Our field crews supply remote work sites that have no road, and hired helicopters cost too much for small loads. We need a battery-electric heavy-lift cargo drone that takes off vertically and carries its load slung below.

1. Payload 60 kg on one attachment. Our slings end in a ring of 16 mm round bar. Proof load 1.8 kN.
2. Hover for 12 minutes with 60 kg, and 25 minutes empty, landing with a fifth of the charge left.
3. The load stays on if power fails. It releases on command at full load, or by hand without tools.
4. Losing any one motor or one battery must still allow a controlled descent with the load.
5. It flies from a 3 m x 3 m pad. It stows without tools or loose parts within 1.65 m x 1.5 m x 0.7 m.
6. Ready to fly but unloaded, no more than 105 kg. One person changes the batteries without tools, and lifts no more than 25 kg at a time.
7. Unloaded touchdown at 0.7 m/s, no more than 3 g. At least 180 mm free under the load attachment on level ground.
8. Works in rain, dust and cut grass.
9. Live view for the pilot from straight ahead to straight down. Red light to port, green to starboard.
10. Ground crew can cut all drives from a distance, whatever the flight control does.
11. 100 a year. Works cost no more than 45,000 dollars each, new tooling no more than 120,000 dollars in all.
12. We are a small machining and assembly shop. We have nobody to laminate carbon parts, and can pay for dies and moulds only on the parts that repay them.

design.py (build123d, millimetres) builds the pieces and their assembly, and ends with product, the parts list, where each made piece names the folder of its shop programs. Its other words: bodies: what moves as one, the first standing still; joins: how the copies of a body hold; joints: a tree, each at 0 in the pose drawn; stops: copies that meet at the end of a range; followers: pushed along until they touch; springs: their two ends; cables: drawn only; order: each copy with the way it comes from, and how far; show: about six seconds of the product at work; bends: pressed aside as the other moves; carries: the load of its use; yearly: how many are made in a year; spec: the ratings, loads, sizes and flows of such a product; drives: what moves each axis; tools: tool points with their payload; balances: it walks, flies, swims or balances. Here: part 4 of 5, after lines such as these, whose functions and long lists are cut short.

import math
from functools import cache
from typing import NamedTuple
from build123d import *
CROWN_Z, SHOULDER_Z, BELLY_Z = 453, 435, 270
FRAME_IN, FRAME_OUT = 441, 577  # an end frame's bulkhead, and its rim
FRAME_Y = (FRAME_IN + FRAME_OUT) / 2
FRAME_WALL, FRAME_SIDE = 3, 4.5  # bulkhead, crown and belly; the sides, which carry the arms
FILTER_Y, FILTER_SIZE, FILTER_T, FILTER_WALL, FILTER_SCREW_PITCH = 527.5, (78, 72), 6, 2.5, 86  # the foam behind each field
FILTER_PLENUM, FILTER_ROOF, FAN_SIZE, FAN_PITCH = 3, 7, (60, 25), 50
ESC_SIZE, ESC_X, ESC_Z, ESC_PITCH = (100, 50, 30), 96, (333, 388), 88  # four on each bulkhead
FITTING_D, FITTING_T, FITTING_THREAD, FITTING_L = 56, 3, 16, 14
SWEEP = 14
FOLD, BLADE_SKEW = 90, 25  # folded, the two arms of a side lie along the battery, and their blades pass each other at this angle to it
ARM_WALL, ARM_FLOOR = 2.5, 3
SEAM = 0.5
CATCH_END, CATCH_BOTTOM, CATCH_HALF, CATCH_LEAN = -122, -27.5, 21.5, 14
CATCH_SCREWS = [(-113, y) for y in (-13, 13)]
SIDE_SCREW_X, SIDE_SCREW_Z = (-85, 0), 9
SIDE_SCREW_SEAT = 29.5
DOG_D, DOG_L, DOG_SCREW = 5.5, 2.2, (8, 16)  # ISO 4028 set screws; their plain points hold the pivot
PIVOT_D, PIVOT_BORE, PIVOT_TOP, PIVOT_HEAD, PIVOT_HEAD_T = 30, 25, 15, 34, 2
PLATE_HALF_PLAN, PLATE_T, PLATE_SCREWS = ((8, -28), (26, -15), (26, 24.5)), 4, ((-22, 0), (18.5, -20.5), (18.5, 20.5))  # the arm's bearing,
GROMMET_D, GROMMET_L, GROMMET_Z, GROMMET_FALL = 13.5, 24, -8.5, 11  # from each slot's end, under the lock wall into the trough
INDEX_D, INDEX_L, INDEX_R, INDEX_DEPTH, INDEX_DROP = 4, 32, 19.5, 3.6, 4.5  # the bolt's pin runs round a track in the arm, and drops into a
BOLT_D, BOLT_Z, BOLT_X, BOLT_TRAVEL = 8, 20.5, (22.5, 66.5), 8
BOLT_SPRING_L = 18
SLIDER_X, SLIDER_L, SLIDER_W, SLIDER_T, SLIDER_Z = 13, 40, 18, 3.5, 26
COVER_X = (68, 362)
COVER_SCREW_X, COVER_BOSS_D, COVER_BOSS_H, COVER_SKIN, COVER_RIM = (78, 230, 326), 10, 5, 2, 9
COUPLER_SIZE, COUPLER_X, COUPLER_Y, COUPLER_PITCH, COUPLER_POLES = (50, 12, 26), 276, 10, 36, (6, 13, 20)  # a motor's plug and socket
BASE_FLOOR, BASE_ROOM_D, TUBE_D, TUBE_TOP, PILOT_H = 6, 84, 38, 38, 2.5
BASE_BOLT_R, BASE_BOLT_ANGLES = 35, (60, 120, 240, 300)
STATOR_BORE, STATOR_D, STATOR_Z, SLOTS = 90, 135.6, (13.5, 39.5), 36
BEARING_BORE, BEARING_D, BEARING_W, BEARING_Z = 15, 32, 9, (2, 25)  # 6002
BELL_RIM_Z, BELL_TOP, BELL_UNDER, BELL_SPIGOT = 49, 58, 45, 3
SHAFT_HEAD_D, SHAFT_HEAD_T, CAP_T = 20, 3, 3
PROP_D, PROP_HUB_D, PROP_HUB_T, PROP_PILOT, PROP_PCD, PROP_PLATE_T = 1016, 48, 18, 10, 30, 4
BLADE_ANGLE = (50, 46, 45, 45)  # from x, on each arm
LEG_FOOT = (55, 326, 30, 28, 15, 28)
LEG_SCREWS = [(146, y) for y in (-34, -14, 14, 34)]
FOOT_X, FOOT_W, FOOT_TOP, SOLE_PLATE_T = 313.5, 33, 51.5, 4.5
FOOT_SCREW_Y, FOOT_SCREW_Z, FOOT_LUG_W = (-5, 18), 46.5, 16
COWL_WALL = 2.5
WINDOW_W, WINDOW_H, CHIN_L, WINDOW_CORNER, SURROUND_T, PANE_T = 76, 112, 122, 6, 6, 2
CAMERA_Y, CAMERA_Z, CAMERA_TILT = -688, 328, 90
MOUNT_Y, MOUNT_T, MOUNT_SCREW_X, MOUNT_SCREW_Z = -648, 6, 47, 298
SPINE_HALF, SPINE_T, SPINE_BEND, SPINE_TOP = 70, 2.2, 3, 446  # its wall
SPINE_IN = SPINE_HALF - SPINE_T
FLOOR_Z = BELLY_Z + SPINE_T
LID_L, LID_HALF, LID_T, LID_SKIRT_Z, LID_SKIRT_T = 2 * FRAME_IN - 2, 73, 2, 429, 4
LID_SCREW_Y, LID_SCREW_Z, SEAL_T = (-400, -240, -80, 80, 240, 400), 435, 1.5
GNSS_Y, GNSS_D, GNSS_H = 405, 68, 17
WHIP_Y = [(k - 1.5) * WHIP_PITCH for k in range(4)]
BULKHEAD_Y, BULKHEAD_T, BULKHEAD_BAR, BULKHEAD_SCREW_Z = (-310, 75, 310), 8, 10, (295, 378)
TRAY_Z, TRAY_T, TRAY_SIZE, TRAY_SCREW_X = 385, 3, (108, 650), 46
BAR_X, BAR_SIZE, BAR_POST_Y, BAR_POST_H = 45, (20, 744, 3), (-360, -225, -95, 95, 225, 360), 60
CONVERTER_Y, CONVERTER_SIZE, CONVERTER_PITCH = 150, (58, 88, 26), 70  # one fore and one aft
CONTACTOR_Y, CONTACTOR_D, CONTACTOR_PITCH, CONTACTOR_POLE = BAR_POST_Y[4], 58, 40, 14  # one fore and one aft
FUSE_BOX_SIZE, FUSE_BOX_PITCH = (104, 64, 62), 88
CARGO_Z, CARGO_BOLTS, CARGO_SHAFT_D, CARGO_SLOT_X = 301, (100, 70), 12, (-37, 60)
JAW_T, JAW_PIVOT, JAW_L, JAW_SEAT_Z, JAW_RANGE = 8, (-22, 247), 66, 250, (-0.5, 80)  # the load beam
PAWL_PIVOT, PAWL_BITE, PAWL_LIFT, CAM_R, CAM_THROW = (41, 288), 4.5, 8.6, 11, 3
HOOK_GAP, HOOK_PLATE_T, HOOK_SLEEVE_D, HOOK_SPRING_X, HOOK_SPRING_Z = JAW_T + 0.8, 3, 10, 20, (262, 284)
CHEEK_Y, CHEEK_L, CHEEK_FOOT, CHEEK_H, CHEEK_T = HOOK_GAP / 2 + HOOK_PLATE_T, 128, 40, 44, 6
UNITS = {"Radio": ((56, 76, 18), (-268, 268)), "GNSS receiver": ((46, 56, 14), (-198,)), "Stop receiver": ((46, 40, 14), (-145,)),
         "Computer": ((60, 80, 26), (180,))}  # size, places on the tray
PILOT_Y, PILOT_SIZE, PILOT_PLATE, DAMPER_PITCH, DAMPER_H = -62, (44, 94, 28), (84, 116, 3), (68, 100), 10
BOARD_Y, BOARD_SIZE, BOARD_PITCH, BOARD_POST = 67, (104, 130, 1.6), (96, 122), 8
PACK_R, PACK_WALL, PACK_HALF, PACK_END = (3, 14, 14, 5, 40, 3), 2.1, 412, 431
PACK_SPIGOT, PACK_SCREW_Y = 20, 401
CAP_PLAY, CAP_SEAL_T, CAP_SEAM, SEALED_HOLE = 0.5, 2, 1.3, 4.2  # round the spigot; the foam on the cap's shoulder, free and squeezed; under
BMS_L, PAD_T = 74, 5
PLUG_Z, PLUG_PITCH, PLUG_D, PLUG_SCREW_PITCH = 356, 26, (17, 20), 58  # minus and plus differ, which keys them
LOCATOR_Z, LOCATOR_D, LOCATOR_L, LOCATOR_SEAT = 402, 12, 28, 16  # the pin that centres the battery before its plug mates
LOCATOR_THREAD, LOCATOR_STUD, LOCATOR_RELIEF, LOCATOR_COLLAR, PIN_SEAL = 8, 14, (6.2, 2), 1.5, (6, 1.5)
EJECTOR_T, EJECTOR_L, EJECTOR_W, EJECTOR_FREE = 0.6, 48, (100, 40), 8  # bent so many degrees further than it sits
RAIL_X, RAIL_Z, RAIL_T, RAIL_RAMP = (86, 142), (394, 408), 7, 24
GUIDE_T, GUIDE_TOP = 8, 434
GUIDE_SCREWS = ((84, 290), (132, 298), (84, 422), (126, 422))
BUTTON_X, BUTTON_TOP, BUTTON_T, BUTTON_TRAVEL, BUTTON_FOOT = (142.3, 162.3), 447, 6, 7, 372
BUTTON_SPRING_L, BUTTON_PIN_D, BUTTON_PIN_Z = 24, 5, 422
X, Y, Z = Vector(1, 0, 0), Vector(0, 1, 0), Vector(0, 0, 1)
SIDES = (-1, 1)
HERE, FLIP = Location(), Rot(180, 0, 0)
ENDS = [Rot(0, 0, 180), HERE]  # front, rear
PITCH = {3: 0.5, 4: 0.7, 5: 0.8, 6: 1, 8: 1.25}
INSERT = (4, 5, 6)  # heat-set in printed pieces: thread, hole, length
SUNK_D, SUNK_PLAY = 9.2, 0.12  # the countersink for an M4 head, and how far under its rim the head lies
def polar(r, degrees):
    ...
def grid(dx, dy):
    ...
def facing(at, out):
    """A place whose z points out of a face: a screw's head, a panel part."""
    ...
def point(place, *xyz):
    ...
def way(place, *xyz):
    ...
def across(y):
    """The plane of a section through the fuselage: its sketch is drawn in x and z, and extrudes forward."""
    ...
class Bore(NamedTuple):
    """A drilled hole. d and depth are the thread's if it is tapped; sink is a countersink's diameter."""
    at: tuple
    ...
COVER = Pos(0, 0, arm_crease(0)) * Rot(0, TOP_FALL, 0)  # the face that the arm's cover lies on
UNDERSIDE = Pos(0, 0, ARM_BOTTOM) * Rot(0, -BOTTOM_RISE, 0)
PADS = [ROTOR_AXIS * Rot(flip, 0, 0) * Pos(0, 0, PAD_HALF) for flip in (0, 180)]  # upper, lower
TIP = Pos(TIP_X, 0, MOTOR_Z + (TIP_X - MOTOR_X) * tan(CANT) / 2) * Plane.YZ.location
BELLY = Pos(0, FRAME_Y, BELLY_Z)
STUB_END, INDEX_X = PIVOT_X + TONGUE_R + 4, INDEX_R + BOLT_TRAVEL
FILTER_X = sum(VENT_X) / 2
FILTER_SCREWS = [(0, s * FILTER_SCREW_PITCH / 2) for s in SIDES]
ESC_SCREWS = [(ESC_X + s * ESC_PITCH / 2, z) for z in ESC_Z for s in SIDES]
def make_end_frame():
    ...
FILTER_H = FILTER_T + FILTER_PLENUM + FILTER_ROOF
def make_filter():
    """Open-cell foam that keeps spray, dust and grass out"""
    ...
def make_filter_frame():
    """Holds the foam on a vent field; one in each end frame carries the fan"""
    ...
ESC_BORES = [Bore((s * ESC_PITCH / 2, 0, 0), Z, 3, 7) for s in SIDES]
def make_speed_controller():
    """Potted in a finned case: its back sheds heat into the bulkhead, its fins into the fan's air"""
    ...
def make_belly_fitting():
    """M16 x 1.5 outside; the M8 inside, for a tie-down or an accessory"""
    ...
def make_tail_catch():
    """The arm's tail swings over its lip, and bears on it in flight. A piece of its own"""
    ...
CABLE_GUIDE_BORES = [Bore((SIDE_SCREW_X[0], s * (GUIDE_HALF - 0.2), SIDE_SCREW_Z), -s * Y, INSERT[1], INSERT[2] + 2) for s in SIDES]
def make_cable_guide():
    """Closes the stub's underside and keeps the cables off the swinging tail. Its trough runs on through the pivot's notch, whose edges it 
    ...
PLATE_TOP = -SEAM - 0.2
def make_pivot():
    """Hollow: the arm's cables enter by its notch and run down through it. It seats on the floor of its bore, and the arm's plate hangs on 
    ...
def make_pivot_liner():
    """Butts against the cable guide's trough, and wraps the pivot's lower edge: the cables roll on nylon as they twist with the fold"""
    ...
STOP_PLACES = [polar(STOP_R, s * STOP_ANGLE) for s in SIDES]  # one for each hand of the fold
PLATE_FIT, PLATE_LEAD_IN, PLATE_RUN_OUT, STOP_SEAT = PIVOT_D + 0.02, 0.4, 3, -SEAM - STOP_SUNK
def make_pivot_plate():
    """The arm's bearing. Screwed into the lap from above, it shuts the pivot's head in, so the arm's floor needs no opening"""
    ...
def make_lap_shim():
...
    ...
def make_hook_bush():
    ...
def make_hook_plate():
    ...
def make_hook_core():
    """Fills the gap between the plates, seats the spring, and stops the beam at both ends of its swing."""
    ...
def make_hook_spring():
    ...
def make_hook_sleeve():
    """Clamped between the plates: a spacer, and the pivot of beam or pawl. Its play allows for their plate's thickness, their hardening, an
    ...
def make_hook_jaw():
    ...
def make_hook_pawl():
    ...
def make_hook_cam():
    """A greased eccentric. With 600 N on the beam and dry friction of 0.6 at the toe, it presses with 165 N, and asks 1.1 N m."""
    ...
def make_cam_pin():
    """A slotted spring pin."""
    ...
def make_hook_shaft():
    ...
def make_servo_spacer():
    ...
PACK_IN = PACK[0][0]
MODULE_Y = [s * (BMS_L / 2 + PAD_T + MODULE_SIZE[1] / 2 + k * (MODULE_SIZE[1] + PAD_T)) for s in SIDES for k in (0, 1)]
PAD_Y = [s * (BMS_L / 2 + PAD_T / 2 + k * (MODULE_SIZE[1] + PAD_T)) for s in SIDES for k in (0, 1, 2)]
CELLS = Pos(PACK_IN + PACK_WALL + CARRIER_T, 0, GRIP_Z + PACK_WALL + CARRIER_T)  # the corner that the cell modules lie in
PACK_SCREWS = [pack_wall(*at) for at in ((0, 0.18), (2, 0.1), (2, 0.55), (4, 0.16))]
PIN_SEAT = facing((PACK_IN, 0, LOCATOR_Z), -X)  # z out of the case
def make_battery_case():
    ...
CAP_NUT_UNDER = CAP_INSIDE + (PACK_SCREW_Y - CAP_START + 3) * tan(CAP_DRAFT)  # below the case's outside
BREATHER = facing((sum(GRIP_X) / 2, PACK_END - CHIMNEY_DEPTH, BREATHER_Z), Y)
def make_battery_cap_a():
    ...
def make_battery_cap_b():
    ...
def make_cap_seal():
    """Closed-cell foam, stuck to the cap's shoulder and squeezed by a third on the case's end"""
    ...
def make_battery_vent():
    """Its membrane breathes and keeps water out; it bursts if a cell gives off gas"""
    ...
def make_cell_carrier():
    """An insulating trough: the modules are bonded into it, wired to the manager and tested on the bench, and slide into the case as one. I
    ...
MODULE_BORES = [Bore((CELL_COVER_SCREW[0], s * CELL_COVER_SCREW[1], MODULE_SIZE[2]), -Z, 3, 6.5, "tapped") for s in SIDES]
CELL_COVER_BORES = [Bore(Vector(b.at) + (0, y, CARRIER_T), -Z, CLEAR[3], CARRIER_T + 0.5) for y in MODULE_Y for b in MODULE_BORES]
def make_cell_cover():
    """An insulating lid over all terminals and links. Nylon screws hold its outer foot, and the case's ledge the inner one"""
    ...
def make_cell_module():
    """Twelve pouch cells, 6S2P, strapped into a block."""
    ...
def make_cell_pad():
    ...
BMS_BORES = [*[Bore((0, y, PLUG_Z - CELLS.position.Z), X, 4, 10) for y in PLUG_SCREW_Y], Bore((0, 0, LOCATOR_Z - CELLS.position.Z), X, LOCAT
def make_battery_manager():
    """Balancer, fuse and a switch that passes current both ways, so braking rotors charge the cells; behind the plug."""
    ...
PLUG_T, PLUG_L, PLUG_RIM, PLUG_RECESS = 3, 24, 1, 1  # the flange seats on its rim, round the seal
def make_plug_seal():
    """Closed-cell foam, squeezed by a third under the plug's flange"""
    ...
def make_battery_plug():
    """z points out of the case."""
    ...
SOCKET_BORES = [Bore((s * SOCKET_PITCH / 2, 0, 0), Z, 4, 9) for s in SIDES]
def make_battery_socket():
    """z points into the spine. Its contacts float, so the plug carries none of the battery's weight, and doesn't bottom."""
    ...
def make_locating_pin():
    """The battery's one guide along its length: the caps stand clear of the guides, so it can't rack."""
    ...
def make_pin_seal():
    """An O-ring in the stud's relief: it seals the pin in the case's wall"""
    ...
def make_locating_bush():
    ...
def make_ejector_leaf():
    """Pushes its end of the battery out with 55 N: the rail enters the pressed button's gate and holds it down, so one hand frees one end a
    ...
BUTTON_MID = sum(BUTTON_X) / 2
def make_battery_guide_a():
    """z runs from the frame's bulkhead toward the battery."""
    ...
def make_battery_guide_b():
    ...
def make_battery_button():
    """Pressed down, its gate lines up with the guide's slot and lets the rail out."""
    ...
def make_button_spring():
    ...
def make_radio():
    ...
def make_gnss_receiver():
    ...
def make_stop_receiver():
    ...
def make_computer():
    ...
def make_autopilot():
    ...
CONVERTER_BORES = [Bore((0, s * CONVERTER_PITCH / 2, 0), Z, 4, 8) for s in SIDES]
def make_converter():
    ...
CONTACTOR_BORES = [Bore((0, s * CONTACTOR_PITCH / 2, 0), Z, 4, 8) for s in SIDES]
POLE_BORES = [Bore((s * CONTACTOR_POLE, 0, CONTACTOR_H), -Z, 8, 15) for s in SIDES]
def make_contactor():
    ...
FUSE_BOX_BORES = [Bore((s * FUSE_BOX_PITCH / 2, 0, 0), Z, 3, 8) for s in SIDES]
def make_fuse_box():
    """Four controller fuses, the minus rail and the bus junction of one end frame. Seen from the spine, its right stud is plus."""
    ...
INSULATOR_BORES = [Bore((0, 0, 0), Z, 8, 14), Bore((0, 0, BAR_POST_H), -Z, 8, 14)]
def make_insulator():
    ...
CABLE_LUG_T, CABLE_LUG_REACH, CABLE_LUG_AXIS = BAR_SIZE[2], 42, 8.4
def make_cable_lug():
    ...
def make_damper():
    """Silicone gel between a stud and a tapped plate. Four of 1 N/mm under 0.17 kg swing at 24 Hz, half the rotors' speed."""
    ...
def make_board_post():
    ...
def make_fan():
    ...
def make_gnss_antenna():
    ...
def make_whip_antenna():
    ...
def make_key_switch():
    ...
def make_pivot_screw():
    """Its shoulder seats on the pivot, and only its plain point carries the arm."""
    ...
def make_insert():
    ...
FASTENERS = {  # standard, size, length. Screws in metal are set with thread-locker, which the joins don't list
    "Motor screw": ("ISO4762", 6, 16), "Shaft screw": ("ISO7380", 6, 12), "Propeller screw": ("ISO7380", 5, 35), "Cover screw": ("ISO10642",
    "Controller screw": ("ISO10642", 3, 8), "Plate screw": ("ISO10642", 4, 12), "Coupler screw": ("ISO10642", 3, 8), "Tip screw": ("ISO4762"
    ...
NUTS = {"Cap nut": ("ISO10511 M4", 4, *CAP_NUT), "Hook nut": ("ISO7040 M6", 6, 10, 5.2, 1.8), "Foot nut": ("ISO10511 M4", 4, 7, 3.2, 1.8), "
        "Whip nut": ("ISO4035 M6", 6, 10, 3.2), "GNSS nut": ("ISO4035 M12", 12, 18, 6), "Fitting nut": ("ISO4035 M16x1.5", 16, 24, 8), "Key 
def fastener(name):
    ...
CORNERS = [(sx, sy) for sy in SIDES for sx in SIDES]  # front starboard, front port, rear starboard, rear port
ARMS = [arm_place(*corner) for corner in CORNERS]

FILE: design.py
MOTORS = [arm * pad for arm in ARMS for pad in PADS]
BLADE_TURNS = [up * (-sx * angle - sy * (SWEEP if sx > 0 else 180 - SWEEP)) for (sx, sy), angle in zip(CORNERS, BLADE_ANGLE) for up in (1, -1)]
BELLS = [motor * Rot(0, 0, turn + 90 * (k < 4)) for k, (motor, turn) in enumerate(zip(MOTORS, BLADE_TURNS))]
PROPS = [motor * Pos(0, 0, BELL_TOP + PROP_HUB_T / 2) * Rot(0, 0, turn) * Rot(180 * (k % 2), 0, 0) for k, (motor, turn) in enumerate(zip(MOTORS, BLADE_TURNS))]
SPINS = [sx * sy * up for sx, sy in CORNERS for up in (1, -1)]  # 1: anticlockwise from above
LEGS = [Pos(0, sy * FRAME_Y, 0) for _, sy in CORNERS]
FEET = [leg * Pos(sx * FOOT_X, LEG_FOOT[2], 0) for leg, (sx, _) in zip(LEGS, CORNERS)]
PACKS = ENDS  # starboard, port
GUIDES = [end * across(FRAME_IN).location for end in ENDS]
BUTTONS = [guide * Pos(s * BUTTON_MID, 0, 0.1) for guide in GUIDES for s in (1, -1)]
PLUG = Plane((PACK_IN, 0, PLUG_Z), Y, -X).location
SOCKET = Plane((SPINE_IN, 0, PLUG_Z), Y, -X).location
FUSE_BOX = BELLY * Pos(0, 0, FRAME_WALL)
FILTERS = [Pos(s * FILTER_X, FILTER_Y, BELLY_Z + FRAME_WALL) for s in SIDES]
FAN = FILTERS[1] * Pos(0, 0, FILTER_H)
ESCS = [Plane((s * ESC_X, FRAME_IN + FRAME_WALL, z), s * X, Y).location for s in SIDES for z in ESC_Z]
EJECTORS = [Plane((s * SPINE_HALF, y, sum(BULKHEAD_SCREW_Z) / 2), Y * math.copysign(1, y), s * X).location for s in SIDES for y in BULKHEAD_Y[::2]]
HOOK_INSIDE = across(JAW_T / 2).location
PILOT = Pos(0, PILOT_Y, TRAY_TOP + DAMPER_H + PILOT_PLATE[2])
BOARD = Pos(0, BOARD_Y, TRAY_TOP + BOARD_POST)
RADIOS = [Pos(0, y, TRAY_TOP) * Rot(0, 0, 180 * (y > 0)) for y in UNITS["Radio"][1]]  # each has its antenna socket toward its own end
BAR_TOP = BAR_Z + BAR_SIZE[2]
END_LUG_SLANT = (35, 12)  # front and rear
LUGS = {name: Pos(x, y, BAR_TOP) * Rot(0, 0, turn) for name, x, y, turn in (  # the port bar is plus
    ("starboard plus", -CONTACTOR_POLE, -CONTACTOR_Y, 90), ("port plus", -CONTACTOR_POLE, CONTACTOR_Y, -90), ("starboard minus", -BAR_X, CONTACTOR_Y, -90), ("port minus", -BAR_X, -CONTACTOR_Y, 90),
    *[(f"{end} {pole}", sx * BAR_X, sy * BAR_POST_Y[-1], sy * (90 + sx * slant)) for end, sy, slant in zip(("front", "rear"), SIDES, END_LUG_SLANT) for pole, sx in zip(("minus", "plus"), SIDES)])}
LINKS = [Pos((BAR_X + CONTACTOR_POLE) / 2, s * CONTACTOR_Y, BAR_TOP) * Rot(0, 0, 90) for s in SIDES]
BAR_SCREWS = [*[lug * Pos(0, 0, CABLE_LUG_T) for lug in LUGS.values()], *[Pos(x, s * CONTACTOR_Y, BAR_TOP + BAR_SIZE[2]) for s in SIDES for x in (CONTACTOR_POLE, BAR_X)],
              *[Pos(x, y, BAR_TOP) for x, y in grid(2 * BAR_X, 2 * BAR_POST_Y[3])]]
COUPLERS = [UNDERSIDE * Pos(COUPLER_X, s * COUPLER_Y, ARM_FLOOR) for s in (1, -1)]  # for the upper and the lower motor


def under_floor(places):
    return [Pos(x, y, BELLY_Z) * FLIP for x, y in places]


def on_walls(places, over=lambda y: 0):
    return [facing((s * (SPINE_HALF + over(y)), y, z), s * X) for s in SIDES for y, z in places]


def each(piece, places, *inside):
    """Copies of a piece at each place, and at each place inside it."""
    piece = fastener(piece) if isinstance(piece, str) else piece
    return [place * at * piece for place in places for at in inside or [HERE]]


if __name__ == "__main__":
    assembly = Compound(children=[
        HERE * make_spine(),  # Spine-1
        HERE * make_spine_lid(),  # Spine lid-1
        *each(make_end_frame(), ENDS),  # End frame
        *each("Spine screw", on_walls(SPIGOT_WALL_SCREWS) + under_floor(SPIGOT_FLOOR_SCREWS)),  # Spine screw
        *each(make_bulkhead(), [across(y + BULKHEAD_T / 2).location for y in BULKHEAD_Y]),  # Bulkhead
        *each("Wall screw", on_walls(BULKHEAD_SCREWS, lambda y: EJECTOR_T * (y != BULKHEAD_Y[1])) + on_walls(SOCKET_SCREWS)),  # Wall screw
        *each(make_ejector_leaf(), EJECTORS),  # Ejector leaf
        *each(make_locating_bush(), on_walls([(0, LOCATOR_Z)])),  # Locating bush
        *each(make_lid_seal(), ENDS, across(LID_L / 2 + SEAL_T).location),  # Lid seal
        *each("Lid screw", on_walls(LID_SCREWS)),  # Lid screw
        *each(make_belly_fitting(), ENDS, BELLY),  # Belly fitting
        *each("Fitting nut", ENDS, FUSE_BOX),  # Fitting nut
        *each(make_port_leg(), LEGS[1::2]),  # Port leg
        *each(make_starboard_leg(), LEGS[::2]),  # Starboard leg
        *each("Leg screw", [leg * Pos(sx * x, y, LEG_SEAT_Z) * FLIP for leg, (sx, _) in zip(LEGS, CORNERS) for x, y in LEG_SCREWS]),  # Leg screw
        *each(make_foot(), FEET),  # Foot
        *each("Foot screw", [foot * facing((sx * FOOT_SEAT, y, FOOT_SCREW_Z), sx * X) for foot, (sx, _) in zip(FEET, CORNERS) for y in FOOT_SCREW_Y]),  # Foot screw
        *each("Foot nut", [foot * Plane((-sx * FOOT_SEAT, y, FOOT_SCREW_Z), Y, -sx * X).location for foot, (sx, _) in zip(FEET, CORNERS) for y in FOOT_SCREW_Y]),  # Foot nut

        *each(make_tail_catch(), ARMS),  # Tail catch
        *each("Catch screw", ARMS, *[Pos(x, y, CATCH_BOTTOM + 0.08) * FLIP for x, y in CATCH_SCREWS]),  # Catch screw
        *each(make_cable_guide(), ARMS),  # Cable guide
        *each(make_insert(), ARMS, *[facing(b.at, -b.along) for b in CABLE_GUIDE_BORES]),  # Cable guide insert
        *each("Cable guide screw", ARMS, *[facing((SIDE_SCREW_X[0], s * (SIDE_SCREW_SEAT - SUNK_PLAY), SIDE_SCREW_Z), s * Y) for s in SIDES]),  # Cable guide screw
        *each(make_pivot(), ARMS),  # Pivot
        *each(make_pivot_liner(), ARMS),  # Pivot liner
        *each(make_pivot_screw(), ARMS, *[facing((0, s * (PIVOT_D / 2 - DOG_L + DOG_SCREW[1]), SIDE_SCREW_Z), s * Y) for s in SIDES]),  # Pivot screw
        *each(make_latch_bolt(), ARMS, Plane((BOLT_X[0], 0, BOLT_Z), -Z, X).location),  # Latch bolt
        *each("Index pin", ARMS, Pos(INDEX_X, 0, 0.3 - INDEX_DEPTH)),  # Index pin
        *each(make_latch_spring(), ARMS, facing((BOLT_X[0], 0, BOLT_Z), -X)),  # Latch spring
        *each(make_arm_latch(), ARMS, Pos(SLIDER_X, 0, SLIDER_Z + 0.1)),  # Arm latch
        *each(make_arm(), ARMS),  # Arm
        *each(make_pivot_plate(), ARMS),  # Pivot plate
        *each("Plate screw", ARMS, *[Pos(*at, PLATE_TOP - SUNK_PLAY) for at in PLATE_SCREWS]),  # Plate screw
        *each(make_lap_shim(), ARMS, Pos(0, 0, -SEAM)),  # Lap shim
        *each("Stop screw", [arm * Pos(*STOP_PLACES[sx == sy], STOP_SEAT) for arm, (sx, sy) in zip(ARMS, CORNERS)]),  # Stop screw
        *each(make_arm_grommet(), ARMS, *GROMMETS),  # Arm grommet
        *each(make_arm_cover(), ARMS, COVER),  # Arm cover
        *each("Cover screw", ARMS, *[COVER * Pos(x, 0, COVER_SCREW_SEAT + SUNK_PLAY) * FLIP for x in COVER_SCREW_X]),  # Cover screw
        *each(make_motor_coupler(), ARMS, *COUPLERS),  # Motor coupler
        *each("Coupler screw", ARMS, *[UNDERSIDE * Pos(x, y, 0.04) * FLIP for x, y in COUPLER_SCREWS]),  # Coupler screw
        *each(make_lamp_board(), ARMS[:2], TIP),  # Lamp board
        ARMS[0] * TIP * make_green_lens(),  # Green lens-1
        ARMS[1] * TIP * make_red_lens(),  # Red lens-1
        *each(make_tip_blank(), ARMS[2:], TIP),  # Tip blank
        *each("Tip screw", ARMS, *[TIP * Pos(x, y, 5) for x, y in LAMP_HOLES]),  # Tip screw

        *each(make_motor_base(), MOTORS),  # Motor base
        *each("Motor screw", MOTORS, *[Pos(*polar(BASE_BOLT_R, a), BASE_FLOOR) for a in BASE_BOLT_ANGLES]),  # Motor screw
        *each(make_stator(), MOTORS),  # Stator
        *each(make_bearing_outer_ring(), MOTORS, *[Pos(0, 0, z) for z in BEARING_Z]),  # Bearing outer ring
        *each(make_bearing_inner_ring(), MOTORS, *[Pos(0, 0, z) for z in BEARING_Z]),  # Bearing inner ring
        *each(make_bearing_spacer(), MOTORS),  # Bearing spacer
        *each(make_shaft_spacer(), MOTORS),  # Shaft spacer
        *each(make_circlip(), MOTORS, Pos(0, 0, BEARING_TOP)),  # Circlip
        *each(make_magnet_ring(), BELLS),  # Magnet ring
        *each(make_flux_ring(), BELLS),  # Flux ring
        *each(make_bell(), BELLS),  # Bell
        *each(make_motor_shaft(), BELLS),  # Motor shaft
        *each(make_shaft_cap(), BELLS),  # Shaft cap
        *each("Shaft screw", BELLS, Pos(0, 0, BEARING_Z[0] - CAP_T) * FLIP),  # Shaft screw
        *each(make_propeller_ccw(), [at for at, spin in zip(PROPS, SPINS) if spin > 0]),  # Propeller CCW
        *each(make_propeller_cw(), [at for at, spin in zip(PROPS, SPINS) if spin < 0]),  # Propeller CW
        *each(make_propeller_plate(), BELLS, Pos(0, 0, BELL_TOP + PROP_HUB_T)),  # Propeller plate
        *each("Propeller screw", BELLS, *[Pos(*at, BELL_TOP + PROP_HUB_T + PROP_PLATE_T) for at in PROP_BOLTS]),  # Propeller screw

        *each(make_hook_cheek(), ENDS, Pos(0, CHEEK_Y, FLOOR_Z)),  # Hook cheek
        *each("Cargo bolt", under_floor(CARGO_BOLT_PLACES)),  # Cargo bolt
        *each("Cargo nut", [Pos(x, y, FLOOR_Z + CHEEK_T) for x, y in CARGO_BOLT_PLACES]),  # Cargo nut
        Pos(0, 0, FLOOR_Z) * make_hook_hood(),  # Hook hood-1

        *each(make_hook_bush(), ENDS, CARGO * Pos(0, 0, CHEEK_Y)),  # Hook bush
        *each(make_hook_plate(), [across(y).location for y in (-HOOK_GAP / 2, CHEEK_Y)]),  # Hook plate
        across(HOOK_GAP / 2 - 0.1).location * make_hook_core(),  # Hook core-1
        *each(make_hook_sleeve(), [across(HOOK_GAP / 2).location * Pos(*at) for at in HOOK_BOLTS + HOOK_PINS]),  # Hook sleeve
        *each("Hook bolt", [facing((x, CHEEK_Y + CHEEK_T, z), Y) for x, z in HOOK_BOLTS]),  # Hook bolt
        *each("Beam bolt", [facing((x, CHEEK_Y, z), Y) for x, z in HOOK_PINS]),  # Beam bolt
        *each("Hook nut", [Plane((x, -CHEEK_Y - cheek, z), X, -Y).location for (x, z), cheek in zip(HOOK_BOLTS + HOOK_PINS, (CHEEK_T, CHEEK_T, 0, 0))]),  # Hook nut
        HOOK_INSIDE * make_hook_jaw(),  # Hook jaw-1
        HOOK_INSIDE * make_hook_pawl(),  # Hook pawl-1
        Pos(HOOK_SPRING_X, 0, HOOK_SPRING_Z[0]) * make_hook_spring(),  # Hook spring-1
        CARGO * Pos(0, -CAM_THROW, -JAW_T / 2) * make_hook_cam(),  # Hook cam-1
        CARGO * make_hook_shaft(),  # Hook shaft-1
        facing((0, 0, CARGO_Z), X) * make_cam_pin(),  # Cam pin-1
        CARGO_SERVO * make_servo_spacer(),  # Servo spacer-1
        *each(make_servo_case(), [CARGO_SERVO, CAMERA_SERVO]),  # Servo case
        *each(make_servo_output(), [CARGO_SERVO, CAMERA_SERVO]),  # Servo output
        *each("Hook servo screw", [CARGO_SERVO * Pos(*at) * FLIP for at in SERVO_SCREWS]),  # Hook servo screw

        *each(make_insulator(), [Pos(x, y, FLOOR_Z) for x, y in BAR_POSTS]),  # Insulator
        *each("Post screw", under_floor(BAR_POSTS)),  # Post screw
        *each(make_busbar(), [Pos(s * BAR_X, 0, BAR_Z) for s in SIDES]),  # Busbar
        *each(make_cable_lug(), LUGS.values()),  # Cable lug
        *each(make_contactor_link(), LINKS),  # Contactor link
        *each("Bar screw", BAR_SCREWS),  # Bar screw
        *each(make_converter(), ENDS, Pos(0, CONVERTER_Y, FLOOR_Z)),  # Converter
        *each(make_contactor(), ENDS, Pos(0, CONTACTOR_Y, FLOOR_Z)),  # Contactor
        *each("Floor screw", under_floor(CONVERTER_SCREWS + CONTACTOR_SCREWS)),  # Floor screw
        *each(make_battery_socket(), PACKS, SOCKET),  # Battery socket
        *each(make_fuse_box(), ENDS, FUSE_BOX),  # Fuse box
        *each("Fuse box screw", ENDS, *[BELLY * Pos(s * FUSE_BOX_PITCH / 2, 0, 0.04) * FLIP for s in SIDES]),  # Fuse box screw
        *each(make_speed_controller(), ENDS, *ESCS),  # Speed controller
        *each("Controller screw", ENDS, *[facing((s * x, FRAME_IN + 0.04, z), -Y) for s in SIDES for x, z in ESC_SCREWS]),  # Controller screw
        *each(make_filter(), ENDS, *FILTERS),  # Filter
        *each(make_filter_frame(), ENDS, *FILTERS),  # Filter frame
        *each("Filter screw", ENDS, *[place * Pos(*at, -FRAME_WALL) * FLIP for place in FILTERS for at in FILTER_SCREWS]),  # Filter screw
        *each(make_fan(), ENDS, FAN),  # Fan
        *each("Fan screw", ENDS, *[FAN * Pos(*at, FAN_SIZE[1]) for at in grid(FAN_PITCH, FAN_PITCH)]),  # Fan screw
        Pos(0, 0, TRAY_Z) * make_avionics_tray(),  # Avionics tray-1
        *each("Tray screw", [Pos(*at, TRAY_TOP) for at in TRAY_SCREWS]),  # Tray screw
        *each(make_radio(), RADIOS),  # Radio
        Pos(0, *UNITS["GNSS receiver"][1], TRAY_TOP) * make_gnss_receiver(),  # GNSS receiver-1
        Pos(0, *UNITS["Stop receiver"][1], TRAY_TOP) * make_stop_receiver(),  # Stop receiver-1
        Pos(0, *UNITS["Computer"][1], TRAY_TOP) * make_computer(),  # Computer-1
        *each(make_damper(), [Pos(*at, TRAY_TOP) for at in DAMPERS]),  # Damper
        PILOT * Pos(0, 0, -PILOT_PLATE[2]) * make_autopilot_plate(),  # Autopilot plate-1
        PILOT * make_autopilot(),  # Autopilot-1
        *each(make_board_post(), [Pos(*at, TRAY_TOP) for at in BOARD_POSTS]),  # Board post
        BOARD * make_supply_board(),  # Supply board-1
        *each("Unit screw", [*[Pos(*at, TRAY_TOP + 2) for at in UNIT_SCREWS], *[PILOT * Pos(*at) for at in grid(*DAMPER_PITCH)],
                             *[PILOT * Pos(*at, 2) for at in unit_ears(PILOT_SIZE)], *[BOARD * Pos(*at, BOARD_SIZE[2]) for at in BOARD_HOLES]]),  # Unit screw
        *each(make_gnss_antenna(), ENDS, Pos(0, GNSS_Y, CROWN_Z)),  # GNSS antenna
        *each("GNSS nut", ENDS, Pos(0, GNSS_Y, LID_UNDER) * FLIP),  # GNSS nut
        *each(make_whip_antenna(), [Pos(0, y, CROWN_Z) for y in WHIP_Y]),  # Whip antenna
        *each("Whip nut", [Pos(0, y, LID_UNDER) * FLIP for y in WHIP_Y]),  # Whip nut

        *each(make_battery_guide_a(), GUIDES),  # Battery guide A
        *each(make_battery_guide_b(), GUIDES),  # Battery guide B
        *each("Guide screw", GUIDES, *[Pos(s * x, z, GUIDE_T - SUNK_PLAY) for s in (1, -1) for x, z in GUIDE_SCREWS]),  # Guide screw
        *each(make_battery_button(), BUTTONS),  # Battery button
        *each(make_button_spring(), BUTTONS, facing((0, BUTTON_FOOT, BUTTON_T / 2), -Y)),  # Button spring
        *each(make_battery_case(), PACKS),  # Battery case
        *each(make_battery_cap_a(), PACKS),  # Battery cap A
        *each(make_battery_cap_b(), PACKS),  # Battery cap B
        *each(make_cap_seal(), PACKS, across(PACK_HALF).location, across(CAP_SEAL_T - PACK_HALF).location),  # Cap seal
        *each(make_battery_vent(), PACKS, BREATHER, Pos(0, -2 * BREATHER.position.Y, 0) * BREATHER * FLIP),  # Battery vent
        *each("Cap nut", PACKS, *[Plane(at + Y * s * PACK_SCREW_Y - out * CAP_NUT_UNDER, Y, -out).location for s in (1, -1) for at, out in PACK_SCREWS]),  # Cap nut
        *each("Cap screw", PACKS, *[facing(at + Y * s * PACK_SCREW_Y, out) for s in (1, -1) for at, out in PACK_SCREWS]),  # Cap screw
        *each(make_cell_carrier(), PACKS, CELLS),  # Cell carrier
        *each(make_cell_module(), PACKS, *[CELLS * Pos(0, y, 0) for y in MODULE_Y]),  # Cell module
        *each(make_cell_pad(), PACKS, *[CELLS * across(y + PAD_T / 2).location for y in PAD_Y]),  # Cell pad
        *each(make_battery_manager(), PACKS, CELLS),  # Battery manager
        *each(make_cell_cover(), PACKS, CELLS),  # Cell cover
        *each("Cell cover screw", PACKS, *[CELLS * Pos(b.at) for b in CELL_COVER_BORES]),  # Cell cover screw
        *each(make_battery_plug(), PACKS, PLUG),  # Battery plug
        *each(make_plug_seal(), PACKS, PLUG * Pos(0, 0, PLUG_RECESS - SEAL_T)),  # Plug seal
        *each("Plug screw", PACKS, *[PLUG * Pos(x, 0, PLUG_T) for x in PLUG_SCREW_Y]),  # Plug screw
        *each(make_locating_pin(), PACKS, PIN_SEAT),  # Locating pin
        *each(make_pin_seal(), PACKS, facing((PACK_IN + LOCATOR_RELIEF[1] / 2, 0, LOCATOR_Z), -X)),  # Pin seal

        *each(make_cowl_seal(), ENDS, across(FRAME_OUT + SEAL_T).location),  # Cowl seal
        HERE * make_nose(),  # Nose-1
        HERE * make_window_surround(),  # Window surround-1
        NOSE_FACE * Pos(0, 0, -PANE_T) * make_front_pane(),  # Front pane-1
        CHIN * Pos(0, 0, -PANE_T) * make_chin_pane(),  # Chin pane-1
        CHIN * Pos(0, 0, -PANE_T) * make_range_pane(),  # Range pane-1
        HERE * make_camera_mount(),  # Camera mount-1
        *each("Mount screw", [facing((s * MOUNT_SCREW_X, MOUNT_Y + MOUNT_T, MOUNT_SCREW_Z), Y) for s in SIDES]),  # Mount screw
        CAMERA * make_camera_cradle(),  # Camera cradle-1
        CAMERA * make_camera(),  # Camera-1
        *each("Camera screw", [CAMERA * facing((b.at[0], CAMERA_BACK + 3, 0), Y) for b in CAMERA_BORES]),  # Camera screw
        CAMERA * facing((5 - CRADLE_HALF, 0, 0), -X) * fastener("Camera pin"),  # Camera pin-1
        RANGEFINDER * make_rangefinder(),  # Rangefinder-1
        *each("Nose unit screw", [*[CAMERA_SERVO * Pos(*at) * FLIP for at in SERVO_SCREWS], *[RANGEFINDER * facing((s * 23, 3.5, 0), Y) for s in SIDES]]),  # Nose unit screw
        HERE * make_tail(),  # Tail-1
        KEY_SWITCH * make_key_switch(),  # Key switch-1
        KEY_SWITCH * Pos(0, 0, -COWL_WALL) * FLIP * fastener("Key nut"),  # Key nut-1
        *each("Cowl screw", ENDS, *[facing(b.at, -b.along) for b in COWL_BORES[::-1]]),  # Cowl screw
    ])


# ======================================================================== Product
PAINT, ORANGE, BLACK = "#d6d7d9 paint", "#d4561c anodised aluminium", "#1c1c1e anodised aluminium"
BAR, STRONG, PROFILE = "aluminium 6061-T6", "aluminium 7075-T6", "aluminium 6063-T6"
CAST = "aluminium A356"
MADE = {  # material, finish
    "Spine": (PROFILE, PAINT), "Spine lid": (PROFILE, PAINT), "End frame": (CAST, PAINT), "Bulkhead": (BAR, "aluminium"), "Belly fitting": (BAR, ORANGE),
    "Port leg": (CAST, PAINT), "Starboard leg": (CAST, PAINT), "Foot": ("TPU", "black rubber"),
    "Tail catch": (STRONG, PAINT), "Cable guide": ("PA12", "light grey plastic"), "Pivot": ("stainless steel 303", "stainless steel"),
    "Latch bolt": ("stainless steel 303", "stainless steel"), "Latch spring": ("stainless steel 304", "stainless steel"), "Arm latch": (BAR, ORANGE),
    "Arm": (CAST, PAINT), "Pivot plate": ("phosphor bronze", "bronze"), "Lap shim": ("acetal (POM)", "white plastic"), "Arm cover": (BAR, PAINT),
    "Lamp board": ("FR4", "green"), "Green lens": ("PETG", "#9be57f plastic"), "Red lens": ("PETG", "#f0714a plastic"), "Tip blank": ("PA12", PAINT),
    "Motor base": (BAR, BLACK), "Bearing spacer": (BAR, "aluminium"), "Flux ring": ("mild steel S235", "nickel"), "Bell": (BAR, ORANGE),
    "Motor shaft": ("stainless steel 303", "stainless steel"), "Shaft cap": ("stainless steel 303", "stainless steel"), "Propeller plate": (BAR, BLACK),
    "Hook cheek": (BAR, "aluminium"), "Hook bush": ("phosphor bronze", "bronze"), "Hook jaw": ("alloy steel 42CrMo4", "zinc steel"),
    "Hook shaft": ("stainless steel 303", "stainless steel"), "Servo spacer": ("PA12", "black plastic"), "Busbar": ("copper", "#d4561c paint"),
    "Avionics tray": (BAR, BLACK), "Autopilot plate": (BAR, BLACK), "Supply board": ("FR4", "green"),
    "Battery guide A": (BAR, ORANGE), "Battery guide B": (BAR, ORANGE), "Battery button": (BAR, ORANGE), "Button spring": ("stainless steel 304", "stainless steel"),
    "Battery case": (PROFILE, PAINT), "Battery cap A": ("ASA", PAINT), "Battery cap B": ("ASA", PAINT), "Cell pad": ("foam", "dark grey foam"),
    "Nose": ("ASA", PAINT), "Window surround": ("PA12", "black plastic"), "Front pane": ("acrylic", "clear"), "Chin pane": ("acrylic", "clear"), "Range pane": ("acrylic", "clear"),
    "Camera mount": ("PA12", "black plastic"), "Camera cradle": ("PA12", "black plastic"), "Tail": ("ASA", PAINT),
    "Shaft spacer": ("stainless steel 303", "stainless steel"), "Pivot liner": ("PA12", "black plastic"), "Arm grommet": ("PA12", "black plastic"),
    "Hook plate": ("stainless steel 304", "stainless steel"), "Hook core": ("PA12", "black plastic"), "Hook sleeve": ("stainless steel 303", "stainless steel"),
    "Hook pawl": ("alloy steel 42CrMo4", "zinc steel"), "Hook spring": ("stainless steel 304", "stainless steel"), "Hook cam": ("phosphor bronze", "bronze"), "Contactor link": ("copper", "tin"),
    "Cell carrier": ("PC V0", "light grey plastic"), "Locating pin": ("stainless steel 303", "stainless steel"), "Locating bush": ("phosphor bronze", "bronze"),
    "Ejector leaf": ("stainless spring steel 301", "stainless steel"), "Filter": ("foam", "dark grey foam"), "Filter frame": ("PA12", "black plastic"), "Lid seal": ("foam", "light grey foam"),
    "Hook hood": ("PA12", "black plastic"), "Cowl seal": ("foam", "light grey foam"),
    "Cap seal": ("foam", "light grey foam"), "Plug seal": ("foam", "dark grey foam"), "Cell cover": ("PC V0", "light grey plastic")}


def tapped(*bores):
    return [{"male": False, "d": b.d, "pitch": PITCH[b.d], "from": list(Vector(b.at)), "to": list(Vector(b.at) + b.along * b.depth)} for b in bores]


def stud(d, pitch, z0, z1):
    return [{"male": True, "d": d, "pitch": pitch, "from": [0, 0, z0], "to": [0, 0, z1]}]


def bought(name, material, finish, grams, threads=()):
    return {"bought": name, "material": material, "finish": finish, "grams": grams, **({"threads": threads} if threads else {})}


MOTOR_KIT = "frameless brushless outrunner motor 136 x 26, 36 slots, 42 poles, 50 rpm/V, 88.8 V, 4.6 kW, 8 kW peak"
SERVO = "hobby servo standard 80 g, brushless, steel gears, 270 deg, 7.4 V, 5 N m"
PIECES = {
    **{name: {"folder": name.lower().replace(" ", "_"), "material": material, "finish": finish} for name, (material, finish) in MADE.items()},
    **{name: {"bought": f"{standard} {'M' * (standard not in ('TAPPING', 'ISO2338'))}{d}x{length}"} for name, (standard, d, length) in FASTENERS.items()},
    **{name: {"bought": sizes[0]} for name, sizes in NUTS.items()},
    "Key nut": bought(NUTS["Key nut"][0], "brass", "nickel", 3, [{"male": False, "d": 19, "pitch": 1, "from": [0, 0, 0], "to": [0, 0, 3]}]),
    **{name: bought(f"self-sealing button head screw M{d} x {length}, with an O-ring under its head", "stainless steel", "blackened steel", 1.6, stud(d, PITCH[d], 0, -length))
       for name in ("Cap screw", "Plug screw") for _, d, length in [FASTENERS[name]]},
    "Cell cover screw": bought("nylon button head screw M3 x 6", "PA6", "white plastic", 0.1, stud(3, PITCH[3], 0, -FASTENERS["Cell cover screw"][2])),
    "Pin seal": {"bought": "ORING {}x{}".format(*PIN_SEAL)},
    "Battery vent": bought("push-in battery vent 16 mm, IP67 membrane, bursts at 0.2 bar", "PC V0", "black plastic", 2.5),
    "Cable guide insert": {"bought": f"INSERT M{INSERT[0]}x{INSERT[2]}"},
    "Bearing outer ring": {"bought": "BEARING 6002"}, "Bearing inner ring": {"bought": "BEARING 6002"},
    "Circlip": {**bought("bore circlip DIN 472 32 x 1.2", "spring steel", "blackened steel", 2.2), "flexible": True},
    "Pivot screw": bought("set screw with short dog point ISO 4028 M8 x 16, 45H", "alloy steel", "blackened steel", 4.5, stud(DOG_SCREW[0], PITCH[8], 0, DOG_L - DOG_SCREW[1])),
    "Cam pin": {**bought("slotted spring pin ISO 8752 3 x 20, heavy duty, 6.32 kN", "spring steel", "oiled spring steel", 0.7), "flexible": True},
    "Stator": bought(MOTOR_KIT, "electrical steel and copper", "#5a2a16 paint", 1040),
    "Magnet ring": bought(MOTOR_KIT, "neodymium", "nickel", 217),
    "Propeller CCW": bought("carbon propeller 40 x 13 inch, anticlockwise", "carbon fibre", "#232325 plastic", 260),
    "Propeller CW": bought("carbon propeller 40 x 13 inch, clockwise", "carbon fibre", "#232325 plastic", 260),
    "Speed controller": bought("brushless speed controller for 24S, 120 V, 80 A, 120 A peak, two CAN ports, potted", "aluminium", BLACK, 240, tapped(*ESC_BORES)),
    "Motor coupler": bought("three-pole motor plug and socket, keyed and latching, 120 A 250 V, crimp contacts", "pa6, glass-filled", "#e0a010 plastic", 32, tapped(*COUPLER_BORES)),
    "Servo case": bought(SERVO, "aluminium", BLACK, 79), "Servo output": bought(SERVO, "steel", "steel", 1.2),
    "Insulator": bought("busbar stand-off insulator 60 mm, M8", "polyester, glass-filled", "#a02a20 plastic", 40, tapped(*INSULATOR_BORES)),
    "Cable lug": bought("tubular cable lug 70 mm2, M8", "copper", "tin", 32),
    "Converter": bought("DC-DC converter 60 to 120 V in, 12 V 150 W out, fused", "aluminium", "aluminium", 190, tapped(*CONVERTER_BORES)),
    "Contactor": bought("sealed DC contactor 500 A 120 V with pre-charge, coil 12 V 2 W", "pa6, glass-filled", "black plastic", 430, tapped(*CONTACTOR_BORES, *POLE_BORES)),
    "Battery socket": bought("blind-mate battery socket 500 A 150 V, keyed, touch-proof, floating contacts, with auxiliary and data contacts", "pbt, glass-filled", "#e0a010 plastic", 150, tapped(*SOCKET_BORES)),
    "Battery plug": bought("blind-mate battery plug 500 A 150 V, keyed, touch-proof, potted, with auxiliary and data contacts", "pbt, glass-filled", "#e0a010 plastic", 95),
    "Fuse box": bought("fused distribution block 4 x 125 A 125 V, with minus rail and two terminated CAN junctions", "pa6, glass-filled", "dark grey plastic", 260, tapped(*FUSE_BOX_BORES)),
    "Fan": bought("axial fan 60 x 60 x 25, 12 V 7 W, 85 m3/h, IP68", "pbt, glass-filled", "black plastic", 90),
    "Radio": bought("data radio with Ethernet and serial ports, 12 V 8 W", "aluminium", BLACK, 110),
    "Stop receiver": bought("flight termination receiver, two channels with an antenna and a latching relay each, 12 V 1 W", "aluminium", BLACK, 45),
    "GNSS receiver": bought("two-antenna RTK satellite receiver, 5 V 1 W", "aluminium", BLACK, 50),
    "Computer": bought("mission computer with two Ethernet ports, 12 V 12 W", "aluminium", "aluminium", 170),
    "Autopilot": bought("autopilot with three inertial units, two barometers, three CAN ports and two supply inputs, 5 V 3 W", "aluminium", ORANGE, 90),
    "Damper": bought("silicone gel mount 10 x 10 M3, 1 N/mm, stud and tapped hole", "silicone", "light grey rubber", 3, stud(3, 0.5, 0, -5) + tapped(Bore((0, 0, DAMPER_H), -Z, 3, 5))),
    "Board post": bought("hexagon standoff M3 x 8, male-female", "brass", "brass", 1.6, stud(3, 0.5, 0, -5) + tapped(Bore((0, 0, BOARD_POST), -Z, 3, 6))),
    "GNSS antenna": bought("satellite antenna 68 mm, M12 stud", "ASA", "black plastic", 75, stud(12, 1.75, 0, -14)),
    "Whip antenna": bought("rod antenna 115 mm, M6 bulkhead stud", "TPU", "black plastic", 28, stud(6, 1, 0, -11)),
    "Cell module": bought("lithium pouch cell module 6S2P, 22.2 V 46 Ah, with thermistors, in an insulating wrap", "lithium cells", "#3f6fb0 plastic", 3900, tapped(*MODULE_BORES)),
    "Battery manager": bought("battery management unit 24S 500 A, with protection, fuse, thermistor inputs, CAN, enable loop and a fused 5 A outlet", "aluminium", BLACK, 470, tapped(*BMS_BORES)),
    "Camera": bought("block camera 1080p, 12 V 3 W", "aluminium", "dark grey paint", 120, tapped(*CAMERA_BORES)),
    "Rangefinder": bought("laser rangefinder 100 m, 5 V 0.7 W", "ABS", "black plastic", 25),
    "Key switch": bought("panel key switch 19 mm, two poles, 12 V 2 A", "zinc", "chrome", 35, stud(19, 1, 0, -16))}
PIECES["Cowl screw"]["finish"] = PIECES["Propeller screw"]["finish"] = "blackened steel"
PIECES["Belly fitting"]["threads"] = stud(FITTING_THREAD, 1.5, 2.5, FITTING_L)
PIECES["Locating pin"]["threads"] = stud(LOCATOR_THREAD, PITCH[LOCATOR_THREAD], -LOCATOR_RELIEF[1], -LOCATOR_STUD)
PIECES["Ejector leaf"]["flexible"] = True


def one(name, k):
    return f"{name}-{k + 1}"


def some(name, k, count):
    """The k-th set of so many copies."""
    return [one(name, k * count + i) for i in range(count)]


def every(name, count):
    return some(name, 0, count)


ARM_NAMES = ["front starboard", "front port", "rear starboard", "rear port"]
ARM_BODIES = [f"{name} arm" for name in ARM_NAMES]
ROTORS = [f"{name} {level} rotor" for name in ARM_NAMES for level in ("upper", "lower")]
PACK_BODIES = ["starboard battery", "port battery"]
BUTTON_NAMES = [f"{name} button" for name in ("front starboard", "front port", "rear port", "rear starboard")]
PACK_BUTTONS = ((0, 3), (1, 2))
PROP_COPIES = [one("Propeller CCW" if spin > 0 else "Propeller CW", SPINS[:k].count(spin)) for k, spin in enumerate(SPINS)]
GUIDE_COPIES = [one(f"Battery guide {hand}", k) for k in (0, 1) for hand in "AB"]
LEG_COPIES = [one("Port leg" if sx > 0 else "Starboard leg", k // 2) for k, (sx, _) in enumerate(CORNERS)]
TIP_COPIES = [["Lamp board-1", "Green lens-1"], ["Lamp board-2", "Red lens-1"], ["Tip blank-1"], ["Tip blank-2"]]

BODIES = {"airframe": ["Spine-1"], "camera": ["Camera cradle-1", "Camera-1", *every("Camera screw", 2), "Camera pin-1", "Servo output-2"],
          "hook": ["Hook cam-1", "Hook shaft-1", "Cam pin-1", "Servo output-1"], "pawl": ["Hook pawl-1"], "load beam": ["Hook jaw-1"]}
JOINS = [["Cam pin-1", "Hook cam-1", "press"], ["Camera pin-1", "Camera cradle-1", "glue"], ["Servo output-2", "Camera cradle-1", "press"], ["Window surround-1", "Nose-1", "glue"],
         ["Hook hood-1", "Hook cheek-1", "glue"], *[[one("Cowl seal", k), one("End frame", k), "glue"] for k in (0, 1)],
         *[[f"{name} pane-1", "Window surround-1", "glue"] for name in ("Front", "Chin", "Range")], *[[one("Hook bush", k), one("Hook cheek", k), "glue"] for k in (0, 1)],
         *[[one(piece, k), seat, "glue"] for piece, seat in (("Locating bush", "Spine-1"), ("Lid seal", "Spine lid-1")) for k in (0, 1)]]
JOINTS = [{"name": "camera tilt", "type": "hinge", "on": "airframe", "moves": "camera", "at": CAMERA.position, "axis": X, "range": [0, CAMERA_TILT]},
          {"name": "cargo hook", "type": "hinge", "on": "airframe", "moves": "hook", "at": CARGO.position, "axis": Y, "range": [0, 180]},
          {"name": "hook pawl", "type": "hinge", "on": "airframe", "moves": "pawl", "at": point(across(0).location, *PAWL_PIVOT), "axis": -Y, "range": [0, PAWL_LIFT]},
          {"name": "load beam", "type": "hinge", "on": "airframe", "moves": "load beam", "at": point(across(0).location, *JAW_PIVOT), "axis": Y, "range": JAW_RANGE,
           "after": {"cargo hook": 180}, "holds_by": ["Hook pawl-1", "Hook jaw-1"]}]
FOLLOWERS = [{"joint": "hook pawl", "between": ["Hook pawl-1", "Hook cam-1"], "toward": -1}]
DRIVES = [{"joint": joint, "by": [one("Servo case", k), one("Servo output", k)], "rated": 1.7, "peak": 5, "speed": speed} for k, (joint, speed) in enumerate((("cargo hook", 400), ("camera tilt", 60)))]
STOPS = [{"joint": "load beam", "at": at, "between": ["Hook jaw-1", "Hook core-1"]} for at in JAW_RANGE]
SPRINGS = [{"copy": "Hook spring-1", "from": ["airframe", (HOOK_SPRING_X, 0, HOOK_SPRING_Z[0])], "to": ["pawl", (HOOK_SPRING_X, 0, HOOK_SPRING_Z[1])]}]
PARKED = [(90 - turn) % 180 - 90 for turn in BLADE_TURNS]  # the blades along their arm
# All four arms fold with their propellers on: the rear ones first, their blades turned inside the front motors, then the front ones, their blades outside the rear motors.
STOWED = [PARKED[2 * k + i] - sx * up * (BLADE_SKEW + sy * (90 + SWEEP - FOLD)) for k, (sx, sy) in enumerate(CORNERS) for i, up in enumerate((1, -1))]

for k, (name, arm, body, (sx, sy)) in enumerate(zip(ARM_NAMES, ARMS, ARM_BODIES, CORNERS)):
    frame, latch, pair = one("End frame", k // 2), f"{name} latch", (2 * k, 2 * k + 1)
    BODIES[body] = [*[one(piece, k) for piece in ("Arm", "Pivot plate", "Lap shim", "Stop screw", "Arm cover")], *TIP_COPIES[k],
                    *[copy for piece, count in (("Cover screw", 3), ("Plate screw", 3), ("Arm grommet", 2), ("Motor coupler", 2), ("Coupler screw", 4), ("Tip screw", 2), ("Motor base", 2), ("Motor screw", 8),
                                                ("Stator", 2), ("Bearing outer ring", 4), ("Bearing spacer", 2), ("Circlip", 2)) for copy in some(piece, k, count)]]
    BODIES[latch] = [one(piece, k) for piece in ("Latch bolt", "Arm latch", "Index pin")]
    first = {f"{ARM_NAMES[k + 2]} latch": BOLT_TRAVEL, **{ROTORS[m + 4]: STOWED[m + 4] for m in pair}, f"{ARM_NAMES[k + 2]} fold": FOLD} if sy < 0 else {}
    JOINS += [*[[one(piece, k), one(seat, k), "glue"] for piece, seat in (("Pivot liner", "Pivot"), ("Arm latch", "Index pin"))], [one("Index pin", k), one("Latch bolt", k), "press"],
              *[[grommet, one("Arm", k), "glue"] for grommet in some("Arm grommet", k, 2)],
              *[[insert, one("Cable guide", k), "press"] for insert in some("Cable guide insert", k, 2)]]  # the inserts are knurled and melted in
    JOINTS += [{"name": latch, "type": "slide", "on": "airframe", "moves": latch, "at": point(arm, SLIDER_X, 0, BOLT_Z), "axis": way(arm, -1, 0, 0), "range": [0, BOLT_TRAVEL]},
               {"name": f"{name} fold", "type": "hinge", "on": "airframe", "moves": body, "at": arm.position, "axis": Z * -sx * sy, "range": [0, FOLD],
                "after": {**first, latch: BOLT_TRAVEL, **{ROTORS[m]: STOWED[m] for m in pair}}}]
    STOPS += [*[{"joint": latch, "at": at, "between": [one("Index pin", k), frame]} for at in (0, BOLT_TRAVEL)],
              *[{"joint": f"{name} fold", "at": at, "between": [one("Stop screw", k), frame]} for at in (0, FOLD)]]
    SPRINGS.append({"copy": one("Latch spring", k), "from": ["airframe", point(arm, BOLT_X[0] - BOLT_SPRING_L, 0, BOLT_Z)], "to": [latch, point(arm, BOLT_X[0], 0, BOLT_Z)]})

for k, (rotor, motor) in enumerate(zip(ROTORS, MOTORS)):
    BODIES[rotor] = [*[one(piece, k) for piece in ("Bell", "Magnet ring", "Flux ring", "Motor shaft", "Shaft spacer", "Shaft cap", "Shaft screw", "Propeller plate")],
                     *some("Bearing inner ring", k, 2), PROP_COPIES[k], *some("Propeller screw", k, 4)]
    JOINS += [[one("Stator", k), one("Motor base", k), "glue"], [one("Magnet ring", k), one("Flux ring", k), "glue"], [one("Flux ring", k), one("Bell", k), "glue"],
              [one("Motor shaft", k), one("Bell", k), "press"], *[[ring, one("Motor shaft", k), "press"] for ring in some("Bearing inner ring", k, 2)]]
    JOINTS.append({"name": rotor, "type": "hinge", "on": ARM_BODIES[k // 2], "moves": rotor, "at": point(motor, 0, 0, sum(STATOR_Z) / 2), "axis": way(motor, 0, 0, 1)})
    # 0.19 N m/A at 65 and 95 A; 4000 rpm. Hovering with 60 kg asks 10.8 N m, which leaves a seventh in hand without end, and two thirds for a climb or a gust
    DRIVES.append({"joint": rotor, "by": [one("Stator", k), one("Magnet ring", k)], "rated": 12.3, "peak": 18, "speed": 24000})

for k, (button, place) in enumerate(zip(BUTTON_NAMES, BUTTONS)):
    BODIES[button] = [one("Battery button", k)]
    JOINTS.append({"name": button, "type": "slide", "on": "airframe", "moves": button, "at": point(place, 0, BUTTON_TOP, BUTTON_T / 2), "axis": -Z, "range": [0, BUTTON_TRAVEL]})
    STOPS += [{"joint": button, "at": at, "between": [one("Battery button", k), GUIDE_COPIES[k]]} for at in (0, BUTTON_TRAVEL)]
    SPRINGS.append({"copy": one("Button spring", k), "from": ["airframe", point(place, 0, BUTTON_FOOT - BUTTON_SPRING_L, BUTTON_T / 2)], "to": [button, point(place, 0, BUTTON_FOOT, BUTTON_T / 2)]})

for k, (pack, place) in enumerate(zip(PACK_BODIES, PACKS)):
    modules, pads = some("Cell module", k, 4), some("Cell pad", k, 6)
    BODIES[pack] = [*[one(f"Battery {piece}", k) for piece in ("case", "cap A", "cap B", "manager", "plug")], *some("Cap screw", k, 8), *some("Cap nut", k, 8), *modules, *pads, *some("Plug screw", k, 2),
                    *[one(piece, k) for piece in ("Cell carrier", "Cell cover", "Plug seal", "Locating pin", "Pin seal")], *some("Cap seal", k, 2), *some("Battery vent", k, 2), *some("Cell cover screw", k, 8)]
    JOINS += [[pad, modules[m], "glue"] for pad, m in zip(pads, (0, 0, 1, 2, 2, 3))] + [[module, one("Cell carrier", k), "glue"] for module in modules]
    for m, cap in enumerate((one("Battery cap A", k), one("Battery cap B", k)), 2 * k):
        JOINS += [*[[one(piece, m), cap, "glue"] for piece in ("Cap seal", "Battery vent")], *[[nut_, cap, "snap"] for nut_ in some("Cap nut", m, 4)]]
    JOINTS.append({"name": pack, "type": "slide", "on": "airframe", "moves": pack, "at": point(place, sum(RAIL_X) / 2, 0, sum(RAIL_Z) / 2), "axis": way(place, 1, 0, 0), "range": [0, 240],  # the rails guide the first 80, then it is carried
                   "comes_out": True, "after": {**{BUTTON_NAMES[b]: BUTTON_TRAVEL for b in PACK_BUTTONS[k]}, **{ROTORS[m]: PARKED[m] for m in range(8) if m // 2 % 2 == k}}})


# ---- Order of assembly. The wires are drawn in before plates, covers and lid close; the steps leave them out
def put(copies, direction=None, travel=40, **more):
    return {"put": [copies] if isinstance(copies, str) else copies, **({"from": direction, "travel": travel} if direction else {}), **more}


def group(name, *steps):
    return {"group": name, "steps": list(steps)}


def from_both_sides(copies, direction, travel=30):
    """The first half comes along the direction, the second against it."""
    return [put(copies[:len(copies) // 2], -direction, travel), put(copies[len(copies) // 2:], direction, travel)]


def motor_steps(k):
    up = way(MOTORS[k], 0, 0, 1)
    bearings = [[one(f"Bearing {ring} ring", 2 * k + i) for ring in ("outer", "inner")] for i in (0, 1)]
    return [group(f"bell {k + 1}", put(one("Bell", k)), put(one("Motor shaft", k), up, 70), put(one("Flux ring", k), -up, 45)),
            group(f"motor {k + 1}", put(one("Motor base", k)), put(bearings[0], up, 45), put([one("Bearing spacer", k), one("Shaft spacer", k)], up), put(bearings[1], up),
                  put(one("Circlip", k), up, 15), put([one("Stator", k), one("Magnet ring", k)], up), put(f"@bell {k + 1}", up, 50), put(one("Shaft cap", k), -up, 15), put(one("Shaft screw", k), -up, 25))]


def arm_steps(k):
    out, left, lid, floor = way(ARMS[k], 1, 0, 0), way(ARMS[k], 0, 1, 0), way(ARMS[k] * COVER, 0, 0, 1), way(ARMS[k] * UNDERSIDE, 0, 0, 1)
    tilt = {"at": point(ARMS[k] * COVER, COVER_X[1] - 0.6, 0, 0), "axis": left, "angle": 3}  # the cover slides under the upper motor last, once the motors are plugged in
    mounts = [step for m in (2 * k, 2 * k + 1) for step in (put(f"@motor {m + 1}", way(MOTORS[m], 0, 0, 1)), put(some("Motor screw", m, 4), way(MOTORS[m], 0, 0, 1), 80))]
    return [*motor_steps(2 * k), *motor_steps(2 * k + 1),
            group(f"pivot {k + 1}", put(one("Pivot", k)), put(one("Pivot liner", k), -Z, 30)),
            group(f"arm {k + 1}", put(one("Arm", k)), *[put(copy, path=[way(ARMS[k] * place, 0, 0, -GROMMET_L - 4), Z * 20]) for copy, place in zip(some("Arm grommet", k, 2), GROMMETS)],
                  put(some("Motor coupler", k, 2), floor, 50), put(some("Coupler screw", k, 4), -floor, 15), *[put(copy, out) for copy in TIP_COPIES[k]], put(some("Tip screw", k, 2), out), *mounts,
                  put(one("Arm cover", k), turn=tilt, path=[way(ARMS[k] * COVER * Rot(0, tilt["angle"], 0), -35, 0, 0), lid * 40]), put(some("Cover screw", k, 3), -lid, 50),
                  put(f"@pivot {k + 1}", Z), put(one("Pivot plate", k), Z), put(some("Plate screw", k, 3), Z), put(one("Lap shim", k), Z), put(one("Stop screw", k), Z, 30)),
            put(one("Latch spring", k), out, 80), put(one("Latch bolt", k), out, 60), put(one("Index pin", k), -Z, 35), put(one("Arm latch", k), Z, 20),
            group(f"cable guide {k + 1}", put(one("Cable guide", k)), *from_both_sides(some("Cable guide insert", k, 2), left)), put(f"@cable guide {k + 1}", -Z),
            *from_both_sides(some("Cable guide screw", k, 2), left), put(f"@arm {k + 1}", -Z, 60, aside={one(piece, k): -out * BOLT_TRAVEL for piece in ("Latch bolt", "Arm latch", "Index pin")}),
            *from_both_sides(some("Pivot screw", k, 2), left), put(one("Tail catch", k), -Z, 20), put(some("Catch screw", k, 2), -Z, 30)]


def frame_steps(k):
    out = way(ENDS[k], 0, 1, 0)
    filters = [group(f"filter {m + 1}", put(one("Filter frame", m)), put(one("Filter", m), -Z, 15), *[put(one("Fan", k), Z), put(some("Fan screw", k, 4), Z)] * (m % 2)) for m in (2 * k, 2 * k + 1)]
    return [*filters,
            group(f"frame {k + 1}", put(one("End frame", k)), put(one("Belly fitting", k), -Z), put(one("Fitting nut", k), path=[Z * 14, out * 110]),
                  put(some("Speed controller", k, 4), out, 150), put(some("Controller screw", k, 8), -out, 15), put(one("Fuse box", k), out, 130), put(some("Fuse box screw", k, 2), -Z, 15),
                  *[put(f"@filter {m + 1}", out, 110) for m in (2 * k, 2 * k + 1)], put(some("Filter screw", k, 4), -Z, 15)),
            put(f"@frame {k + 1}", out)]


def leg_steps(k):
    out = X * CORNERS[k][0]
    return [group(f"leg {k + 1}", put(LEG_COPIES[k]), put(one("Foot", k), -Z, 20), put(some("Foot screw", k, 2), out), put(some("Foot nut", k, 2), -out, 15)), put(f"@leg {k + 1}", -Z)]


def guide_steps(k):
    out = way(ENDS[k // 2], 0, 1, 0)
    return [group(f"guide {k + 1}", put(GUIDE_COPIES[k]), put(one("Battery button", k), out, 15), put(one("Button spring", k), out, 15)),
            put(f"@guide {k + 1}", -out, 20), put(some("Guide screw", k, 4), -out, 25)]


def pack_steps(k):
    place, modules, pads = PACKS[k], some("Cell module", k, 4), some("Cell pad", k, 6)
    aft, out = way(place, 0, 1, 0), way(place, 1, 0, 0)
    stack = [put(copy, aft * s, 460) for i, s in enumerate(SIDES) for copy in (pads[3 * i], modules[2 * i], pads[3 * i + 1], modules[2 * i + 1], pads[3 * i + 2])]
    screws = [put(some("Cap screw", k, 8)[i::4], way(place, *normal), 20) for i, (_, normal) in enumerate(PACK_SCREWS)]
    caps = [group(f"cap {hand}{k + 1}", put(one(f"Battery cap {hand}", k)), put(some("Cap nut", m, 4), aft * s, 16), put(one("Cap seal", m), aft * s, 25), put(one("Battery vent", m), -aft * s, 20))
            for m, hand, s in zip((2 * k, 2 * k + 1), "AB", SIDES)]
    return [*caps, group(f"cells {k + 1}", put(one("Cell carrier", k)), put(one("Battery manager", k), Z, 150), *stack, put(one("Cell cover", k), Z, 20), put(some("Cell cover screw", k, 8), Z, 20)),  # wired before the cover goes on
            group(f"plug {k + 1}", put(one("Battery plug", k)), put(one("Plug seal", k), out, 15)), group(f"pin {k + 1}", put(one("Locating pin", k)), put(one("Pin seal", k), out, 18)),
            group(f"battery {k + 1}", put(one("Battery case", k)), put(f"@cells {k + 1}", aft, 830), put(f"@plug {k + 1}", -out), put(f"@pin {k + 1}", -out), put(some("Plug screw", k, 2), -out, 20),
                  put(f"@cap A{k + 1}", aft), put(f"@cap B{k + 1}", -aft), *screws),
            put(f"@battery {k + 1}", out, 115, aside={one("Battery button", b): -Z * BUTTON_TRAVEL for b in PACK_BUTTONS[k]})]


def steps(maker, count):
    return [step for k in range(count) for step in maker(k)]


UNIT_SCREW_COPIES = every("Unit screw", len(UNIT_SCREWS) + 6 + len(BOARD_HOLES))
KEY_OUT = way(KEY_SWITCH, 0, 0, 1)
